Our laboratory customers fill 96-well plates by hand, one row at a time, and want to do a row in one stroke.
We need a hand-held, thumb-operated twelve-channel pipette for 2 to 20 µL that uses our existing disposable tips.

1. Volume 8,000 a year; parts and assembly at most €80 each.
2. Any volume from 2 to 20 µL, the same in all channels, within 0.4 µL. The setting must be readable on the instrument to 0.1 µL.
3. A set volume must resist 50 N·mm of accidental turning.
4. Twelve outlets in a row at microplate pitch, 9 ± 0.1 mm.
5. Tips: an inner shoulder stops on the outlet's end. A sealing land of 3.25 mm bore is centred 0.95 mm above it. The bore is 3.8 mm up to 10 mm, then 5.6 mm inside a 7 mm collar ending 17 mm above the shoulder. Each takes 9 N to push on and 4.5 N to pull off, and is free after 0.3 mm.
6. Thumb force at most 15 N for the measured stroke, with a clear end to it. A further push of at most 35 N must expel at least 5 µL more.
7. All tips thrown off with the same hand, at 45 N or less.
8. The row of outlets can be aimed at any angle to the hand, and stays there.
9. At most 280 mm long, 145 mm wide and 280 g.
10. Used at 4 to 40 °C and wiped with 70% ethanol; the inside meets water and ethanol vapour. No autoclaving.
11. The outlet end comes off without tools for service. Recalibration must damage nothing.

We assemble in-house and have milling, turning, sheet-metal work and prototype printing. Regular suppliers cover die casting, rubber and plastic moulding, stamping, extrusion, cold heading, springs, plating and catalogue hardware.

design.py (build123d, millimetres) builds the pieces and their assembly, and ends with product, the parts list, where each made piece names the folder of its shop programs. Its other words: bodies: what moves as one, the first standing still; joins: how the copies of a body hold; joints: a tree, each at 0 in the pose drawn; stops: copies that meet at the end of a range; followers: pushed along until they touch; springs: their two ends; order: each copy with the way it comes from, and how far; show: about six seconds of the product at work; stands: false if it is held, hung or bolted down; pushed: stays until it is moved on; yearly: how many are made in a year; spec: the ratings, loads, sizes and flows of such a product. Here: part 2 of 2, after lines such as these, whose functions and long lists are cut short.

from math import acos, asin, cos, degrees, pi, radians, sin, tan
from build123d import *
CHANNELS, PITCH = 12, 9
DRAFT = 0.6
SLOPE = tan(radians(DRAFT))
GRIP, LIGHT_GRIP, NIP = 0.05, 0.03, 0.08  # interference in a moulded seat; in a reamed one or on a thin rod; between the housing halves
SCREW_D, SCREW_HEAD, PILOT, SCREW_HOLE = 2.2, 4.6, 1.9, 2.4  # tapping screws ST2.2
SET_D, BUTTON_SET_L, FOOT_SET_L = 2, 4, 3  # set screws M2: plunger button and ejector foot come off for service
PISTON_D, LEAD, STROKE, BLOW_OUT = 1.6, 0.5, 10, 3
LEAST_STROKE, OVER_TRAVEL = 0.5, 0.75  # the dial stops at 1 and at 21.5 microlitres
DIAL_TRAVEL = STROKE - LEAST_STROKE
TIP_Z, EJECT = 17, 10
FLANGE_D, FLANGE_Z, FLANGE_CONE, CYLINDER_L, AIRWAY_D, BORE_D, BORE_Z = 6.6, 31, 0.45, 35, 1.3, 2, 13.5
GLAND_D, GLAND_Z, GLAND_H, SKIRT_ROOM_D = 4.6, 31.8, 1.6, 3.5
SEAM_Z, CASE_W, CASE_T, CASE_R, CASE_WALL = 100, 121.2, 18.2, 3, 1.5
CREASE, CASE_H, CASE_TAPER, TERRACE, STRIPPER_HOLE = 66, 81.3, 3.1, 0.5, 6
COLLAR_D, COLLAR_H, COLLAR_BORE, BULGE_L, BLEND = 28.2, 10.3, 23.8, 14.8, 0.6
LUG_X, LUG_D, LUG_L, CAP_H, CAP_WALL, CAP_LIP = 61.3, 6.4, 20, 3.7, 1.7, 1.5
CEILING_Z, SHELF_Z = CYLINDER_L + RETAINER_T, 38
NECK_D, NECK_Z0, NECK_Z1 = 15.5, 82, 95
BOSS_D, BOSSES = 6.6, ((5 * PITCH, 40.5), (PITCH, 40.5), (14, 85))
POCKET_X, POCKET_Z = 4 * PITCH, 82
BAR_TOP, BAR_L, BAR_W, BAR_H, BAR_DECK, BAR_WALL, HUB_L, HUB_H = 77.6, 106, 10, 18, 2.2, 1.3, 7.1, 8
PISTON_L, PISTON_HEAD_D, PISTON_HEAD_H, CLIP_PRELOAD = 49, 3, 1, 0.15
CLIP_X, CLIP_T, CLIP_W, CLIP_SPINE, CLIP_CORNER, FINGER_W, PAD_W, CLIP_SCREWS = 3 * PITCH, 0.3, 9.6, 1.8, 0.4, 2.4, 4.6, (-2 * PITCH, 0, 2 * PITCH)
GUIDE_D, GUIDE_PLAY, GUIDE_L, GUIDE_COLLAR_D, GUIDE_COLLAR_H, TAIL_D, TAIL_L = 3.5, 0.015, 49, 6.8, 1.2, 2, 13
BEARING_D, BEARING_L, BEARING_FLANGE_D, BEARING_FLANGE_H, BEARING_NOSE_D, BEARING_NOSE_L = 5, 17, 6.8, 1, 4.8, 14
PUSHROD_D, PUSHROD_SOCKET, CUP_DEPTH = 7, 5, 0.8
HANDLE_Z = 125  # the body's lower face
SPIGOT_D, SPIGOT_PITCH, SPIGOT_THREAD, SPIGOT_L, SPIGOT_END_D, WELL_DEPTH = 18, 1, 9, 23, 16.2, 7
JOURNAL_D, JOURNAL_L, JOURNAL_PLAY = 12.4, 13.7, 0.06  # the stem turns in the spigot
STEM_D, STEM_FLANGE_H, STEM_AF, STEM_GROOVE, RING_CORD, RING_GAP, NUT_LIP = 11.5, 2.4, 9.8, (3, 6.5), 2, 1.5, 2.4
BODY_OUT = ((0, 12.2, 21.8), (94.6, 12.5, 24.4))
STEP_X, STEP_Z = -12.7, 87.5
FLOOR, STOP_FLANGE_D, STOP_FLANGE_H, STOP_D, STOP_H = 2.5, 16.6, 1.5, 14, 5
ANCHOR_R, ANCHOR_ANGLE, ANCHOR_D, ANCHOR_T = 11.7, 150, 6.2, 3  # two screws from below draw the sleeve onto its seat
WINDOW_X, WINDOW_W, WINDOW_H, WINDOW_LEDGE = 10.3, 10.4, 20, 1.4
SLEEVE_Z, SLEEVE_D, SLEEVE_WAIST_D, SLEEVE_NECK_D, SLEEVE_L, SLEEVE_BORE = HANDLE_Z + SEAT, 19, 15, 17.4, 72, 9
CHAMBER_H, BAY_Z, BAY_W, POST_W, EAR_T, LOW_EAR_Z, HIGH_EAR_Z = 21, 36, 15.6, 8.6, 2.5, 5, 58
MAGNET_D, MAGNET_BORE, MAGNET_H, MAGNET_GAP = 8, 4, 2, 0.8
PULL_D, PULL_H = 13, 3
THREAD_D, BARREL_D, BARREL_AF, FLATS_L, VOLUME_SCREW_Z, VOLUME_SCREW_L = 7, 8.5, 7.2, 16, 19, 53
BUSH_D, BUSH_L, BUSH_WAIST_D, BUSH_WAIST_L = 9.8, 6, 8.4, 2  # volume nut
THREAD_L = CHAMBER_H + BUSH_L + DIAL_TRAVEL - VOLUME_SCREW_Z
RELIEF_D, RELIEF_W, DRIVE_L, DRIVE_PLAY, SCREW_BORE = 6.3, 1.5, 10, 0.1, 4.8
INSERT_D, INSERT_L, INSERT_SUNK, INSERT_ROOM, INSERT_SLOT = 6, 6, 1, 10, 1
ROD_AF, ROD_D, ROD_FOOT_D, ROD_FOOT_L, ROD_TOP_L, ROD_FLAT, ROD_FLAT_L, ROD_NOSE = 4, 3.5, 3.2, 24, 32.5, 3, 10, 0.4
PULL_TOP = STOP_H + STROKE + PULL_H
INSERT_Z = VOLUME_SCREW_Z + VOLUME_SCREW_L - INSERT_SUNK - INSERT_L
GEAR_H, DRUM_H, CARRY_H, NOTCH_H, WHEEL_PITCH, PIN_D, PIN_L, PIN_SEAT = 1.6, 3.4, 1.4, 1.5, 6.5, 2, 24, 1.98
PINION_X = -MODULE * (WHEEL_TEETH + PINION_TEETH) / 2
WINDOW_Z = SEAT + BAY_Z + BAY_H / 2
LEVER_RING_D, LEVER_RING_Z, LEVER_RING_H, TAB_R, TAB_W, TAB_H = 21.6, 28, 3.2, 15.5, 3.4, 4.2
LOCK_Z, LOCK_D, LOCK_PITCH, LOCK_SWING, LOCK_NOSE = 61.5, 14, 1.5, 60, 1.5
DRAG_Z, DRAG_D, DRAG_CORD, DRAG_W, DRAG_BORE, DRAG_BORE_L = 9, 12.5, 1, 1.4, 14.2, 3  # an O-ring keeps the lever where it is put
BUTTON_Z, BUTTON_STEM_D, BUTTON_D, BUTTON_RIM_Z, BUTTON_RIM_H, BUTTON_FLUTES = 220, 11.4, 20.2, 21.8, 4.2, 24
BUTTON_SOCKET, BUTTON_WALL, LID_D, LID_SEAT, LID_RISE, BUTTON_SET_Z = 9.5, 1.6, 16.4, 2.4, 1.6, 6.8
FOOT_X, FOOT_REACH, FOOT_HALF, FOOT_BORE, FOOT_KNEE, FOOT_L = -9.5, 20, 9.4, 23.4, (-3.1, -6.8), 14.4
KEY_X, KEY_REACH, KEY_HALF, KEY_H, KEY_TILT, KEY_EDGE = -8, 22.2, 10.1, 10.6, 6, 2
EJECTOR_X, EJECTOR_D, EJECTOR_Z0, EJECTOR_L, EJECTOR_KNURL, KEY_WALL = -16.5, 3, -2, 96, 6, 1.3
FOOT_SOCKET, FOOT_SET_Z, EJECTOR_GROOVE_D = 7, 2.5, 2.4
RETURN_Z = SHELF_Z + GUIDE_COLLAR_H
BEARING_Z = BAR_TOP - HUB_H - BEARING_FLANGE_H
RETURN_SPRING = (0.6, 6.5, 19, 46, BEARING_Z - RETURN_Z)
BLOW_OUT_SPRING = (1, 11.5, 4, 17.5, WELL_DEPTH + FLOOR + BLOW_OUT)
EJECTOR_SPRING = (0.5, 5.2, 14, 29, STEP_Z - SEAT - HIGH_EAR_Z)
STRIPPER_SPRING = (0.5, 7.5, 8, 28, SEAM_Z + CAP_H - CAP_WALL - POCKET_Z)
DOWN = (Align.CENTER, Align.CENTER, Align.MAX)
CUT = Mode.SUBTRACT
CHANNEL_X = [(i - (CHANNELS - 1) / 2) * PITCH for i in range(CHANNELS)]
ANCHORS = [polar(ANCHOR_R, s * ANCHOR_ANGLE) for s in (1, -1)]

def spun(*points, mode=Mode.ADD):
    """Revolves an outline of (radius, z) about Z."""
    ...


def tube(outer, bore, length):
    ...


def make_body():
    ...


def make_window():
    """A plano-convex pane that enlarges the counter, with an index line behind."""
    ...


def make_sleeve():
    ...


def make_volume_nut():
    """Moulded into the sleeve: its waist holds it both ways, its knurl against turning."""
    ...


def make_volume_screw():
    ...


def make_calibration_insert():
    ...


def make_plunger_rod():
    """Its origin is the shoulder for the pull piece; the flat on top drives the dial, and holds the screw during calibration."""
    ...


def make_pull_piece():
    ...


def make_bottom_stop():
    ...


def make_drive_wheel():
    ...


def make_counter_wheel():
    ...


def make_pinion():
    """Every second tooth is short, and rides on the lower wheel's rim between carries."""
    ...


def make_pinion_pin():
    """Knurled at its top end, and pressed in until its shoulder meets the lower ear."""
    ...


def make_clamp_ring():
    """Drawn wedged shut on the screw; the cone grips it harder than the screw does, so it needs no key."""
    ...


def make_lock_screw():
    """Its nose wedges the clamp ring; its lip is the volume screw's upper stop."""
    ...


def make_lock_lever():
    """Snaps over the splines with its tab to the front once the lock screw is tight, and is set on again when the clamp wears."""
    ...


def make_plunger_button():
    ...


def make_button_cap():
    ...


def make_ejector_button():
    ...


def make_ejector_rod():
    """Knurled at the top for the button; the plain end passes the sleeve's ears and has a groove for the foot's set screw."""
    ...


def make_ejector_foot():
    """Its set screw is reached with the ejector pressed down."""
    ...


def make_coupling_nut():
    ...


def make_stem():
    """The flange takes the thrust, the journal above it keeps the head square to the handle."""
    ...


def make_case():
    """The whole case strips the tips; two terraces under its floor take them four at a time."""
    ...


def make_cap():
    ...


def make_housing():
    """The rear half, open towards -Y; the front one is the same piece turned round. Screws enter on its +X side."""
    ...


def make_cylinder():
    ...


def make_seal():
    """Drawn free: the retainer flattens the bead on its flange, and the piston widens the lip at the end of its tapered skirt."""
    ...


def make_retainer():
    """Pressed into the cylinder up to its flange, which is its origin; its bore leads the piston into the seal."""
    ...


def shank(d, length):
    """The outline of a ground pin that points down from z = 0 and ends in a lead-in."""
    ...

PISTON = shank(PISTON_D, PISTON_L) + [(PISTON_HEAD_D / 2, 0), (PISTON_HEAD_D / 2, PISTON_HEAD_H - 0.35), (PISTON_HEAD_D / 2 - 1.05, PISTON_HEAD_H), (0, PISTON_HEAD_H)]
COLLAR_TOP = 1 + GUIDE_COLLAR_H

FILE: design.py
GUIDE_SHAFT = shank(GUIDE_D - GUIDE_PLAY, GUIDE_L - COLLAR_TOP) + [
    (RETURN_SPRING[1] / 2 - RETURN_SPRING[0] - 0.1, 1), (GUIDE_COLLAR_D / 2, 1), (GUIDE_COLLAR_D / 2, COLLAR_TOP),
    (TAIL_D / 2, COLLAR_TOP), (TAIL_D / 2, COLLAR_TOP + TAIL_L), (0, COLLAR_TOP + TAIL_L)]


def make_piston():
    with BuildPart() as p:
        spun(*PISTON)
    return p.part


def make_guide_shaft():
    """Fitted tail down: the collar lies on the shelf and centres the return spring, the tail is nipped between the middle cylinders."""
    with BuildPart() as p:
        spun(*GUIDE_SHAFT)
    return p.part


def make_pushbar():
    """A channel, open below; its origin is on top."""
    screws = [s * CLIP_X + x for s in (1, -1) for x in CLIP_SCREWS]
    with BuildPart() as p:
        with BuildSketch(Plane.XY.offset(-BAR_H)):
            RectangleRounded(BAR_L, BAR_W, 1.5)
        extrude(amount=BAR_H, taper=DRAFT)
        with BuildSketch(Plane.XY.offset(-BAR_H)):
            Rectangle(BAR_L - 2 * BAR_WALL, BAR_W - 2 * BAR_WALL)
        extrude(amount=BAR_H - BAR_DECK, taper=DRAFT, mode=CUT)
        with BuildSketch(Plane.XY.offset(-BAR_DECK)):  # hub and screw bosses
            Rectangle(HUB_L, BAR_W - BAR_WALL)
            with Locations(*[(x, 0) for x in screws]):
                Rectangle(2 * SCREW_D, BAR_W - BAR_WALL)
        extrude(amount=BAR_DECK - HUB_H, taper=DRAFT)
        Hole((BEARING_D - LIGHT_GRIP) / 2)
        with Locations(*[(x, 0) for x in screws]):
            Cone(PILOT / 2 + 0.05, PILOT / 2 - 0.04, HUB_H, align=DOWN, mode=CUT)
        with Locations(*[(x, 0) for x in CHANNEL_X]):
            CounterBoreHole(PISTON_D / 2 + 0.1, PISTON_HEAD_D / 2 + 0.1, PISTON_HEAD_H - CLIP_PRELOAD)
    return p.part


def clip_outline():
    """A comb: a finger for each of six pistons, and a pad for each screw."""
    back, root = CLIP_W / 2, CLIP_W / 2 - CLIP_SPINE
    teeth = sorted([(x, FINGER_W, -PISTON_HEAD_D / 2) for x in CHANNEL_X[3:9]] + [(x, PAD_W, -PAD_W / 2 - 0.5) for x in CLIP_SCREWS])
    front = [point for x, w, y in teeth for point in ((x - w / 2, root), (x - w / 2, y), (x + w / 2, y), (x + w / 2, root))]
    return front[1:-1] + [(front[-1][0], back), (front[0][0], back)]


def make_clip():
    with BuildPart() as p:
        with BuildSketch() as comb:
            Polygon(*clip_outline(), align=None)
            fillet(comb.vertices(), CLIP_CORNER)
            with Locations(*[(x, 0) for x in CLIP_SCREWS]):
                Circle(SCREW_HOLE / 2, mode=CUT)
        extrude(amount=CLIP_T)
    return p.part


def make_bearing():
    """A plain, light press in pushbar and pushrod, each up to a shoulder; its nose keeps the return spring off the pistons."""
    r, bore, flange, nose = BEARING_D / 2, GUIDE_D / 2, BEARING_FLANGE_D / 2, BEARING_NOSE_D / 2
    with BuildPart() as p:
        spun((bore, -BEARING_NOSE_L), (nose - 0.3, -BEARING_NOSE_L), (nose, 1 - BEARING_NOSE_L), (nose, 0), (flange, 0), (flange, BEARING_FLANGE_H),
             (r, BEARING_FLANGE_H), (r, BEARING_L - 0.4), (r - 0.15, BEARING_L), (bore, BEARING_L))
    return p.part


PUSHROD_Z = BEARING_Z + BEARING_L - PUSHROD_SOCKET
PUSHROD_L = SLEEVE_Z + PULL_TOP - ROD_FOOT_L - PUSHROD_Z  # to the floor of its cup


def make_pushrod():
    r, socket, bore = PUSHROD_D / 2, (BEARING_D - LIGHT_GRIP) / 2, GUIDE_D / 2 + 0.35
    with BuildPart() as p:
        spun((socket, 0), (r, 0), (r, PUSHROD_L + CUP_DEPTH - 0.3), (r - 0.3, PUSHROD_L + CUP_DEPTH), (r - 1.2, PUSHROD_L + CUP_DEPTH), (ROD_FOOT_D / 2, PUSHROD_L),
             (0, PUSHROD_L), (0, PUSHROD_L - 2.5), (bore - SLOPE * (PUSHROD_L - 2.5 - PUSHROD_SOCKET), PUSHROD_L - 2.5), (bore, PUSHROD_SOCKET), (socket, PUSHROD_SOCKET))
    return p.part


def coil(spring):
    wire, outer, _, _, fitted = spring
    return tube(outer, outer - 2 * wire, fitted)


def make_return_spring():
    return coil(RETURN_SPRING)


def make_blow_out_spring():
    return coil(BLOW_OUT_SPRING)


def make_ejector_spring():
    return coil(EJECTOR_SPRING)


def make_stripper_spring():
    return coil(STRIPPER_SPRING)


# Bought pieces

def make_screw(length):
    with BuildPart() as p:
        spun((0, -length), (0.2, -length), (SCREW_D / 2, 1.76 - length), (SCREW_D / 2, 0), (2.1, 0), (2.1, 1.06), (1.4, 1.83), (0, 1.83))
        with Locations((0, 0, 1.83)):
            for angle in (0, 90):
                Box(2, 0.5, 1, align=DOWN, rotation=(0, 0, angle), mode=CUT)
    return p.part


def make_set_screw(length):
    r = SET_D / 2
    with BuildPart() as p:
        spun((0, -length), (r - 0.25, -length), (r, 0.25 - length), (r, 0), (0, 0))
        with BuildSketch():
            RegularPolygon(0.45, 6, major_radius=False)
        extrude(amount=-1.2, mode=CUT)
    return p.part


def make_o_ring(bore, cord):
    with BuildPart() as p:
        Torus((bore + cord) / 2, cord / 2)
    return p.part


def make_magnet():
    return tube(MAGNET_D, MAGNET_BORE, MAGNET_H)


if __name__ == "__main__":
    cylinder, seal, retainer, piston, clip = make_cylinder(), make_seal(), make_retainer(), make_piston(), make_clip()
    housing, wheel, pinion, stripper_spring = make_housing(), make_counter_wheel(), make_pinion(), make_stripper_spring()
    short_screw, long_screw = make_screw(6.5), make_screw(9.5)
    wheel_z = SLEEVE_Z + BAY_Z + 0.05
    assembly = Compound(children=[
        Location((0, 0, HANDLE_Z)) * make_body(),  # Body-1
        Location((WINDOW_X, 0, HANDLE_Z + WINDOW_Z)) * make_window(),  # Window-1
        Location((0, 0, SLEEVE_Z)) * make_sleeve(),  # Sleeve-1
        *[Location((x, y, SLEEVE_Z - ANCHOR_T), (180, 0, 0)) * long_screw for x, y in ANCHORS],  # Anchor screw
        Location((0, 0, SLEEVE_Z + CHAMBER_H)) * make_volume_nut(),  # Volume nut-1
        Location((0, 0, SLEEVE_Z + VOLUME_SCREW_Z)) * make_volume_screw(),  # Volume screw-1
        Location((0, 0, SLEEVE_Z + INSERT_Z)) * make_calibration_insert(),  # Calibration insert-1
        Location((0, 0, SLEEVE_Z + PULL_TOP)) * make_plunger_rod(),  # Plunger rod-1
        Location((0, 0, SLEEVE_Z + PULL_TOP - PULL_H)) * make_pull_piece(),  # Pull piece-1
        Location((0, 0, BUTTON_Z)) * make_plunger_button(),  # Plunger button-1
        Location((0, ROD_FLAT - ROD_D / 2 + BUTTON_SET_L, BUTTON_Z + BUTTON_SET_Z), (-90, 0, 0)) * make_set_screw(BUTTON_SET_L),  # Button screw-1
        Location((0, 0, BUTTON_Z + BUTTON_RIM_Z + BUTTON_RIM_H)) * make_button_cap(),  # Button cap-1
        Location((0, 0, SLEEVE_Z)) * make_bottom_stop(),  # Bottom stop-1
        Location((0, 0, SLEEVE_Z + STOP_H - MAGNET_GAP - MAGNET_H)) * make_magnet(),  # Magnet-1
        Location((0, 0, HANDLE_Z - WELL_DEPTH)) * make_blow_out_spring(),  # Blow-out spring-1
        Location((0, 0, wheel_z)) * make_drive_wheel(),  # Drive wheel-1
        *[Location((0, 0, wheel_z + k * WHEEL_PITCH)) * wheel for k in (1, 2)],  # Counter wheel
        *[Location((PINION_X, 0, wheel_z + k * WHEEL_PITCH + GEAR_H + DRUM_H + 0.1)) * pinion for k in (0, 1)],  # Pinion
        Location((PINION_X, 0, SLEEVE_Z + HIGH_EAR_Z - PIN_L)) * make_pinion_pin(),  # Pinion pin-1
        Location((0, 0, SLEEVE_Z + LOCK_Z)) * make_clamp_ring(),  # Clamp ring-1
        Location((0, 0, SLEEVE_Z + LOCK_Z)) * make_lock_screw(),  # Lock screw-1
        Location((0, 0, SLEEVE_Z + LOCK_Z + DRAG_Z)) * make_o_ring(DRAG_D, DRAG_CORD),  # Drag ring-1
        Location((0, 0, SLEEVE_Z + LOCK_Z)) * make_lock_lever(),  # Lock lever-1
        Location((0, 0, HANDLE_Z + STEP_Z)) * make_ejector_button(),  # Ejector button-1
        Location((EJECTOR_X, 0, HANDLE_Z + EJECTOR_Z0)) * make_ejector_rod(),  # Ejector rod-1
        Location((EJECTOR_X, 0, SLEEVE_Z + HIGH_EAR_Z)) * make_ejector_spring(),  # Ejector spring-1
        Location((0, 0, HANDLE_Z)) * make_ejector_foot(),  # Ejector foot-1
        Location((EJECTOR_X, EJECTOR_GROOVE_D / 2 + FOOT_SET_L, HANDLE_Z + FOOT_SET_Z), (-90, 0, 0)) * make_set_screw(FOOT_SET_L),  # Foot screw-1
        Location((0, 0, HANDLE_Z)) * make_coupling_nut(),  # Coupling nut-1
        Location((0, 0, HANDLE_Z - SPIGOT_L - STEM_FLANGE_H - RING_GAP / 2)) * make_o_ring(STEM_D, RING_CORD),  # Friction ring-1
        Location((0, 0, NECK_Z0)) * make_stem(),  # Stem-1
        *[Location((0, 0, 0), (0, 0, a)) * housing for a in (0, 180)],  # Housing half
        *[Location((s * x, s * 3.5, z), (-s * 90, 0, 0)) * long_screw for s in (1, -1) for x, z in BOSSES],  # Housing screw
        *[Location((x, 0, 0)) * cylinder for x in CHANNEL_X],  # Cylinder
        *[Location((x, 0, GLAND_Z)) * seal for x in CHANNEL_X],  # Piston seal
        *[Location((x, 0, CYLINDER_L)) * retainer for x in CHANNEL_X],  # Seal retainer
        *[Location((x, 0, BAR_TOP - PISTON_HEAD_H + CLIP_PRELOAD)) * piston for x in CHANNEL_X],  # Piston
        Location((0, 0, BAR_TOP)) * make_pushbar(),  # Pushbar-1
        *[Location((s * CLIP_X, 0, BAR_TOP)) * clip for s in (-1, 1)],  # Piston clip
        *[Location((s * CLIP_X + x, 0, BAR_TOP + CLIP_T)) * short_screw for s in (-1, 1) for x in CLIP_SCREWS],  # Clip screw
        Location((0, 0, BEARING_Z)) * make_bearing(),  # Bearing-1
        Location((0, 0, PUSHROD_Z)) * make_pushrod(),  # Pushrod-1
        Location((0, 0, SHELF_Z + COLLAR_TOP), (180, 0, 0)) * make_guide_shaft(),  # Guide shaft-1
        Location((0, 0, RETURN_Z)) * make_return_spring(),  # Return spring-1
        Location((0, 0, SEAM_Z)) * make_case(),  # Case-1
        Location((0, 0, SEAM_Z)) * make_cap(),  # Cap-1
        *[Location((s * LUG_X, 0, SEAM_Z + CAP_H - 1.8)) * long_screw for s in (-1, 1)],  # Cap screw
        *[Location((s * POCKET_X, 0, POCKET_Z)) * stripper_spring for s in (-1, 1)],  # Stripper spring
    ])

GREY, WHITE, BLACK, STEEL = "#c6c5ba plastic", "#f1f1f3 plastic", "#17171a plastic", "stainless steel"
MADE = {
    "Body": ("PC-ABS", "#3f4270 plastic"), "Window": ("PC", "clear"), "Sleeve": ("PBT-GF30", "#2b2d48 plastic"),
    "Volume nut": ("brass C360", "brass"), "Volume screw": ("stainless steel 303", STEEL), "Calibration insert": ("brass C360", "brass"),
    "Plunger rod": ("stainless steel 303", STEEL), "Pull piece": ("stainless steel 430", STEEL), "Bottom stop": ("acetal (POM)", WHITE),
    "Plunger button": ("PC-ABS", WHITE), "Button cap": ("PC-ABS", WHITE),
    "Drive wheel": ("acetal (POM)", WHITE), "Counter wheel": ("acetal (POM)", WHITE), "Pinion": ("PA6", BLACK),
    "Clamp ring": ("acetal (POM)", WHITE), "Lock screw": ("PA6-GF30", BLACK), "Lock lever": ("PA6", BLACK), "Pinion pin": ("stainless steel 304", STEEL),
    "Ejector button": ("PC-ABS", WHITE), "Ejector rod": ("stainless steel 304", STEEL), "Ejector foot": ("PC-ABS", GREY),
    "Coupling nut": ("PC-ABS", GREY), "Stem": ("PBT-GF30", GREY), "Housing half": ("PBT-GF30", GREY),
    "Cylinder": ("PVDF", WHITE), "Piston seal": ("rubber FKM", "black rubber"), "Seal retainer": ("PVDF", WHITE), "Piston": ("stainless steel 316", STEEL),
    "Pushbar": ("PEI", "#b8862f plastic"), "Pushrod": ("PEI", "#b8862f plastic"), "Piston clip": ("stainless spring steel 301", STEEL),
    "Bearing": ("brass C360", "brass"), "Guide shaft": ("stainless steel 304", STEEL), "Case": ("PC-ABS", GREY), "Cap": ("PC-ABS", GREY),
    **{name + " spring": ("stainless steel 304", STEEL) for name in ("Return", "Blow-out", "Ejector", "Stripper")},
}
THREADS = {name: [{"male": male, "d": d, "pitch": pitch, "from": [0, 0, z0], "to": [0, 0, z1]} for male, d, pitch, z0, z1 in threads] for name, threads in {
    "Body": [(True, SPIGOT_D, SPIGOT_PITCH, -SPIGOT_THREAD, 0)],
    "Coupling nut": [(False, SPIGOT_D, SPIGOT_PITCH, 0, -SPIGOT_THREAD - 1)],
    "Sleeve": [(False, LOCK_D, LOCK_PITCH, SLEEVE_L - DRAG_BORE_L, LOCK_Z + 0.5)],
    "Lock screw": [(True, LOCK_D, LOCK_PITCH, LOCK_NOSE, SLEEVE_L - DRAG_BORE_L - LOCK_Z + 0.3)],
    "Volume nut": [(False, THREAD_D, LEAD, 0, BUSH_L)],
    "Volume screw": [(True, THREAD_D, LEAD, 0, THREAD_L - RELIEF_W), (False, INSERT_D, LEAD, VOLUME_SCREW_L, VOLUME_SCREW_L - INSERT_ROOM)],
    "Calibration insert": [(True, INSERT_D, LEAD, 0, INSERT_L)],
}.items()}
pieces = {name: {"folder": name.lower().replace(" ", "_").replace("-", "_"), "material": material, "finish": finish} for name, (material, finish) in MADE.items()}
for name in THREADS:
    pieces[name]["threads"] = THREADS[name]
pieces["Clamp ring"]["flexible"] = pieces["Piston clip"]["flexible"] = True


def copies(name, count=CHANNELS):
    return [f"{name}-{k + 1}" for k in range(count)]


def put(names, way, travel):
    return {"put": [names] if isinstance(names, str) else names, "from": way, "travel": travel}


def joint(name, kind, on, moves, axis, x=0, z=HANDLE_Z, **more):
    return {"name": name, "type": kind, "on": on, "moves": moves, "at": [x, 0, z], "axis": axis, **more}


def spring(copy, sizes, x, z, low, high):
    return {"copy": copy, "from": [low, [x, 0, z]], "to": [high, [x, 0, z + sizes[4]]]}


ABOVE, BELOW, LEFT, RIGHT, FRONT, BACK = [0, 0, 1], [0, 0, -1], [-1, 0, 0], [1, 0, 0], [0, -1, 0], [0, 1, 0]
TURNS = DIAL_TRAVEL / LEAD
COUNTER_Z = HANDLE_Z + WINDOW_Z
BUTTON_TOP = BUTTON_Z + BUTTON_RIM_Z + BUTTON_RIM_H + LID_RISE
FOOT_GAP = HANDLE_Z - FOOT_L - SEAM_Z - COLLAR_H
STRIP = FOOT_GAP + SEAM_Z - CASE_H - 2 * TERRACE - TIP_Z  # ejector travel to the first four tips


def act(name, joint, start, end, grip, at, by, curve):
    return {"act": name, "joint": joint, "from": start, "to": end, "grip": grip, "at": at, "hold": "Body-1", "by": by, "curve": curve, "source": "worked"}


SEALS = [[piston, seal] for piston, seal in zip(copies("Piston"), copies("Piston seal"))]
THUMB = [0, 0, BUTTON_TOP]
TAB = [0, -TAB_R, SLEEVE_Z + LOCK_Z + LEVER_RING_Z + TAB_H - 1]
LOCKING = [["Lock screw-1", "Clamp ring-1"], ["Drag ring-1", "Sleeve-1"]]
MOUNT, PULL_OFF = 9, 4.5  # newtons a tip
ACTS = [
    act("unlock", "lock", 0, LOCK_SWING, "Lock lever-1", TAB, LOCKING, [[0, 200], [10, 110], [20, 45], [LOCK_SWING, 45]]),
    act("volume dial", "dial", 0, 720, "Plunger button-1", [BUTTON_D / 2, 0, BUTTON_Z + BUTTON_RIM_Z + BUTTON_RIM_H / 2],
        ["Return spring-1", ["Volume screw-1", "Volume nut-1"], "grease"], [[0, 13], [20, 11], [720, 11]]),
    act("lock", "lock", LOCK_SWING, 0, "Lock lever-1", TAB, LOCKING, [[LOCK_SWING, 45], [20, 45], [10, 130], [0, 240]]),
    act("aim the head", "swivel", 0, 90, "Case-1", [CASE_W / 2 - 10, -CASE_T / 2, SEAM_Z - 20], [["Friction ring-1", "Stem-1"]], [[0, 240], [5, 200], [90, 200]]),
    {"act": "tip on", "mate": "tip", "grip": "Body-1", "at": [0, -BODY_OUT[0][1], COUNTER_Z], "hold": "tip rack", "by": ["twelve tips' walls stretched over the sealing bands"],
     "curve": [[0, 0], [TIP_Z - 0.4, 0], [TIP_Z - 0.3, PULL_OFF * CHANNELS], [TIP_Z, MOUNT * CHANNELS]], "source": "patent figure of 9 N a tip"},
    act("plunger first stop", "plunger", 0, STROKE, "Plunger button-1", THUMB, ["Return spring-1", "Magnet-1", *SEALS], [[0, 6], [7, 7.9], [9, 7.9], [STROKE, 6.4]]),
    act("draw up", "plunger", STROKE, 0, "Plunger button-1", THUMB, ["Return spring-1", "Magnet-1", *SEALS], [[STROKE, -3.4], [9, -4.9], [7, -4.9], [0, -3]]),
    act("plunger blow-out", "plunger", STROKE - 0.5, STROKE + BLOW_OUT, "Plunger button-1", THUMB, ["Return spring-1", "Blow-out spring-1", "Magnet-1", *SEALS],
        [[STROKE - 0.5, 7.3], [STROKE, 6.4], [STROKE + 0.1, 18.5], [STROKE + BLOW_OUT, 24.8]]),
    act("tip eject", "eject", 0, EJECT, "Ejector button-1", [EJECTOR_X, 0, HANDLE_Z + STEP_Z + KEY_H - 0.4],
        ["Ejector spring-1", *copies("Stripper spring", 2), "tips on the sealing bands, four at a time"],
        [[0, 2.4], [FOOT_GAP, 5.4], [STRIP - 0.1, 6], *[[STRIP + k * TERRACE + on, 7 + k / 2 + tips * PULL_OFF] for k in range(3) for on, tips in ((0.1, 4), (0.4, 0))], [EJECT, 13]]),
]

product = {
    "name": "Twelve-channel manual pipette, 2 to 20 uL",
    "yearly": 8000,
    "stands": False,
    "spec": {
        "size": [2 * LUG_X + LUG_D, None, BUTTON_TOP], "grams": 248,
        "mates": [["Cylinder-1", "pitch 9"]],
        # Only the tips touch the sample; these pieces meet its vapour and splashes
        "wetted": ["Cylinder-1", "Piston-1", "Piston seal-1"], "meets": ["water", "ethanol"], "range_c": [4, 40],
        "work": [{"drive": "plunger", "by": "finger", "out": "pistons", "travel": STROKE + BLOW_OUT}, {"drive": "eject", "by": "finger", "out": "strip", "travel": EJECT - FOOT_GAP, "newtons": 4 * PULL_OFF}],
        "loads": [{"on": "Housing half-1", "newtons": MOUNT * CHANNELS, "way": ABOVE, "at": [0, 0, CEILING_Z]}, {"joint": "plunger", "newtons": 35}, {"joint": "eject", "newtons": 45}],
        "flows": [{"of": "air", "bar": 0.05, "in": [CHANNEL_X[0], 0, 0.5], "out": [CHANNEL_X[0], 0, BORE_Z + 0.5], "bore": 1}],
        "acts": ACTS,
    },
    "pieces": {
        **pieces,
        "Magnet": {"bought": "ring magnet NdFeB 8 x 4 x 2", "material": "neodymium magnet", "finish": "nickel", "grams": 0.6},
        "Friction ring": {"bought": f"ORING {STEM_D}x{RING_CORD}", "material": "rubber EPDM"},  # fitted with silicone grease, so that turning the head doesn't undo the nut
        "Drag ring": {"bought": f"ORING {DRAG_D}x{DRAG_CORD}", "material": "rubber EPDM"},
        "Button screw": {"bought": f"ISO4026 M{SET_D}x{BUTTON_SET_L}", "finish": STEEL},
        "Foot screw": {"bought": f"ISO4026 M{SET_D}x{FOOT_SET_L}", "finish": STEEL},
        "Anchor screw": {"bought": "TAPPING 2.2x9.5", "finish": STEEL},
        "Housing screw": {"bought": "TAPPING 2.2x9.5", "finish": STEEL},
        "Cap screw": {"bought": "TAPPING 2.2x9.5", "finish": STEEL},
        "Clip screw": {"bought": "TAPPING 2.2x6.5", "finish": STEEL},
    },
    "bodies": {
        "handle": ["Body-1"],
        "lever": ["Lock screw-1", "Drag ring-1", "Lock lever-1"],
        "screw": ["Volume screw-1", "Calibration insert-1"],
        "plunger": ["Plunger rod-1", "Pull piece-1", "Plunger button-1", "Button screw-1", "Button cap-1"],
        "stop": ["Bottom stop-1", "Magnet-1"],
        "tenths wheel": ["Drive wheel-1"], "lower pinion": ["Pinion-1"], "units wheel": ["Counter wheel-1"],
        "upper pinion": ["Pinion-2"], "tens wheel": ["Counter wheel-2"],
        "ejector": ["Ejector button-1", "Ejector rod-1", "Ejector foot-1", "Foot screw-1"],
        "head": ["Stem-1", "Guide shaft-1", *copies("Housing half", 2), *copies("Housing screw", 6), *copies("Cylinder"), *copies("Piston seal"),
                 *copies("Seal retainer"), "Return spring-1", *copies("Stripper spring", 2)],
        "pushbar": ["Pushbar-1", "Bearing-1", "Pushrod-1", *copies("Piston"), *copies("Piston clip", 2), *copies("Clip screw", 6)],
        "stripper": ["Case-1", "Cap-1", *copies("Cap screw", 2)],
    },
    "joins": [  # stem, guide shaft and cylinders are shut in and nipped by the screwed housing halves
        ["Sleeve-1", "Body-1", "snap"], ["Window-1", "Body-1", "glue"], ["Sleeve-1", "Volume nut-1", "overmould"], ["Pinion pin-1", "Sleeve-1", "press"],
        ["Pull piece-1", "Plunger rod-1", "press"], ["Button cap-1", "Plunger button-1", "glue"],
        ["Magnet-1", "Bottom stop-1", "press"], ["Ejector button-1", "Ejector rod-1", "press"],
        ["Bearing-1", "Pushbar-1", "press"], ["Pushrod-1", "Bearing-1", "press"], ["Lock lever-1", "Lock screw-1", "snap"],
        ["Calibration insert-1", "Volume screw-1", "glue"],  # a locking patch, dried on before assembly, that stays adjustable
        *[[retainer, cylinder, "press"] for retainer, cylinder in zip(copies("Seal retainer"), copies("Cylinder"))],
    ],
    "joints": [
        joint("lock", "screw", "handle", "lever", ABOVE, z=SLEEVE_Z + LOCK_Z + 6, pitch=LOCK_PITCH, range=[0, LOCK_SWING], holds_by=["Drag ring-1", "Sleeve-1"]),
        joint("dial", "screw", "handle", "screw", BELOW, z=SLEEVE_Z + CHAMBER_H + 3, pitch=LEAD, range=[-360 * OVER_TRAVEL / LEAD, 360 * TURNS], after={"lock": LOCK_SWING},
              holds_by=["Clamp ring-1", "Volume screw-1"]),
        # The plunger's range is that at 20 microlitres; dialling down shortens it by the screw's travel
        joint("plunger", "slide", "screw", "plunger", BELOW, z=COUNTER_Z, range=[0, STROKE + BLOW_OUT]),
        joint("blow-out", "slide", "handle", "stop", BELOW, z=SLEEVE_Z, range=[0, BLOW_OUT]),
        joint("tenths", "hinge", "handle", "tenths wheel", BELOW, z=COUNTER_Z - WHEEL_PITCH),
        joint("first carry", "hinge", "handle", "lower pinion", ABOVE, x=PINION_X, z=COUNTER_Z - WHEEL_PITCH / 2),
        joint("units", "hinge", "handle", "units wheel", BELOW, z=COUNTER_Z),
        joint("second carry", "hinge", "handle", "upper pinion", ABOVE, x=PINION_X, z=COUNTER_Z + WHEEL_PITCH / 2),
        joint("tens", "hinge", "handle", "tens wheel", BELOW, z=COUNTER_Z + WHEEL_PITCH),
        joint("eject", "slide", "handle", "ejector", BELOW, x=EJECTOR_X, z=COUNTER_Z, range=[0, EJECT]),
        joint("swivel", "hinge", "handle", "head", ABOVE, z=HANDLE_Z - SPIGOT_L + JOURNAL_L / 2, holds_by=["Friction ring-1", "Stem-1"]),
        joint("pistons", "slide", "head", "pushbar", BELOW, z=BAR_TOP, range=[-OVER_TRAVEL, STROKE + BLOW_OUT]),
        joint("strip", "slide", "head", "stripper", BELOW, z=SEAM_Z - CREASE / 2, range=[0, EJECT]),
    ],
    "stops": [
        {"joint": "lock", "at": LOCK_SWING, "between": ["Lock lever-1", "Body-1"]},
        {"joint": "dial", "at": -360 * OVER_TRAVEL / LEAD, "between": ["Volume screw-1", "Lock screw-1"]},
        {"joint": "dial", "at": 360 * TURNS, "between": ["Volume screw-1", "Volume nut-1"]},
        {"joint": "plunger", "at": 0, "between": ["Plunger rod-1", "Calibration insert-1"]},
        {"joint": "plunger", "at": STROKE + BLOW_OUT, "between": ["Pull piece-1", "Bottom stop-1"]},
        {"joint": "blow-out", "at": 0, "between": ["Bottom stop-1", "Sleeve-1"]},
        {"joint": "blow-out", "at": BLOW_OUT, "between": ["Bottom stop-1", "Body-1"]},
        {"joint": "eject", "at": 0, "between": ["Ejector foot-1", "Sleeve-1"]},
        {"joint": "eject", "at": EJECT, "between": ["Ejector button-1", "Sleeve-1"]},
    ],
    "followers": [
        {"joint": "pistons", "between": ["Pushrod-1", "Plunger rod-1"], "toward": -1},
        {"joint": "blow-out", "between": ["Bottom stop-1", "Pull piece-1"], "toward": -1},
        {"joint": "strip", "between": ["Cap-1", "Ejector foot-1"], "toward": -1},
        {"joint": "tenths", "between": ["Drive wheel-1", "Volume screw-1"], "pushed": True},
        {"joint": "first carry", "between": ["Pinion-1", "Drive wheel-1"], "pushed": True},
        {"joint": "units", "between": ["Counter wheel-1", "Pinion-1"], "pushed": True},
        {"joint": "second carry", "between": ["Pinion-2", "Counter wheel-1"], "pushed": True},
        {"joint": "tens", "between": ["Counter wheel-2", "Pinion-2"], "pushed": True},
    ],

    "springs": [
        spring("Return spring-1", RETURN_SPRING, 0, RETURN_Z, "head", "pushbar"),
        spring("Blow-out spring-1", BLOW_OUT_SPRING, 0, HANDLE_Z - WELL_DEPTH, "handle", "stop"),
        spring("Ejector spring-1", EJECTOR_SPRING, EJECTOR_X, SLEEVE_Z + HIGH_EAR_Z, "handle", "ejector"),
        spring("Stripper spring-1", STRIPPER_SPRING, -POCKET_X, POCKET_Z, "head", "stripper"),
        spring("Stripper spring-2", STRIPPER_SPRING, POCKET_X, POCKET_Z, "head", "stripper"),
    ],
    "order": [
        put("Body-1", ABOVE, 0), put("Blow-out spring-1", ABOVE, 110),
        {"group": "stop", "steps": [put("Bottom stop-1", ABOVE, 0), put("Magnet-1", BELOW, 10)]},
        put("@stop", ABOVE, 100),
        {"group": "plunger", "steps": [put("Plunger rod-1", ABOVE, 0), put("Pull piece-1", BELOW, 30)]},
        {"group": "lock", "steps": [put("Lock screw-1", ABOVE, 0), put("Drag ring-1", BELOW, 12)]},
        {"group": "cartridge", "steps": [
            put("Volume nut-1", ABOVE, 0), put("Sleeve-1", ABOVE, 30),
            put("Drive wheel-1", RIGHT, 25), put("Counter wheel-1", RIGHT, 25), put("Counter wheel-2", RIGHT, 25),
            put(copies("Pinion", 2), LEFT, 20), put("Pinion pin-1", ABOVE, 45),
            put("Volume screw-1", ABOVE, 60), put("Calibration insert-1", ABOVE, 15), put("@plunger", BELOW, 100),
            put("Clamp ring-1", ABOVE, 45), put("@lock", ABOVE, 40)]},
        put("@cartridge", ABOVE, 105), put(copies("Anchor screw", 2), BELOW, 40),
        put("Lock lever-1", ABOVE, 15), put("Window-1", RIGHT, 10), put("Ejector spring-1", ABOVE, 40),
        {"group": "ejector", "steps": [put("Ejector rod-1", ABOVE, 0), put("Ejector button-1", ABOVE, 25)]},
        put("@ejector", ABOVE, 105),
        {"group": "foot", "steps": [put("Ejector foot-1", ABOVE, 0), put("Foot screw-1", BACK, 10)]},
        put("@foot", BELOW, 25),  # its screw is only started, and is driven home with the ejector pressed down
        {"group": "stem", "steps": [put("Stem-1", ABOVE, 0), put("Friction ring-1", BELOW, 35), put("Coupling nut-1", BELOW, 50)]},
        *[{"group": f"channel {k}", "steps": [put(f"Cylinder-{k}", ABOVE, 0), put(f"Piston seal-{k}", ABOVE, 6), put(f"Seal retainer-{k}", ABOVE, 6)]} for k in range(1, CHANNELS + 1)],
        {"group": "head", "steps": [
            put("Pushbar-1", ABOVE, 0), put("Bearing-1", BELOW, 20), put(copies("Piston"), ABOVE, 55),
            put(copies("Piston clip", 2), ABOVE, 15), put(copies("Clip screw", 6), ABOVE, 15), put("Pushrod-1", ABOVE, 10),
            put("Return spring-1", BELOW, 45), put("Guide shaft-1", BELOW, 60),
            put([f"@channel {k}" for k in range(1, CHANNELS + 1)], BELOW, 15),
            put("@stem", ABOVE, 50), put("Housing half-1", BACK, 20), put("Housing half-2", FRONT, 20),
            put(copies("Housing screw", 6)[:3], BACK, 15), put(copies("Housing screw", 6)[3:], FRONT, 15),
            put("Case-1", BELOW, 105), put(copies("Stripper spring", 2), ABOVE, 15), put("Cap-1", ABOVE, 35), put(copies("Cap screw", 2), ABOVE, 15)]},
        put("@head", BELOW, 40),
        put("Plunger button-1", ABOVE, 15), put("Button screw-1", BACK, 10), put("Button cap-1", ABOVE, 8),  # the calibration key goes over the rod with the button off
    ],
    "show": [
        {"move": {"plunger": STROKE}, "seconds": 0.7}, {"move": {"plunger": 0}, "seconds": 0.7},
        {"move": {"plunger": STROKE + BLOW_OUT}, "seconds": 0.8}, {"move": {"plunger": 0}, "seconds": 0.5},
        {"move": {"eject": EJECT}, "seconds": 0.6}, {"move": {"eject": 0}, "seconds": 0.4},
        {"move": {"lock": LOCK_SWING}, "seconds": 0.4}, {"move": {"dial": 720}, "seconds": 1.2}, {"move": {"lock": 0}, "seconds": 0.4},
        {"move": {"swivel": 90}, "seconds": 0.8},
    ],
}
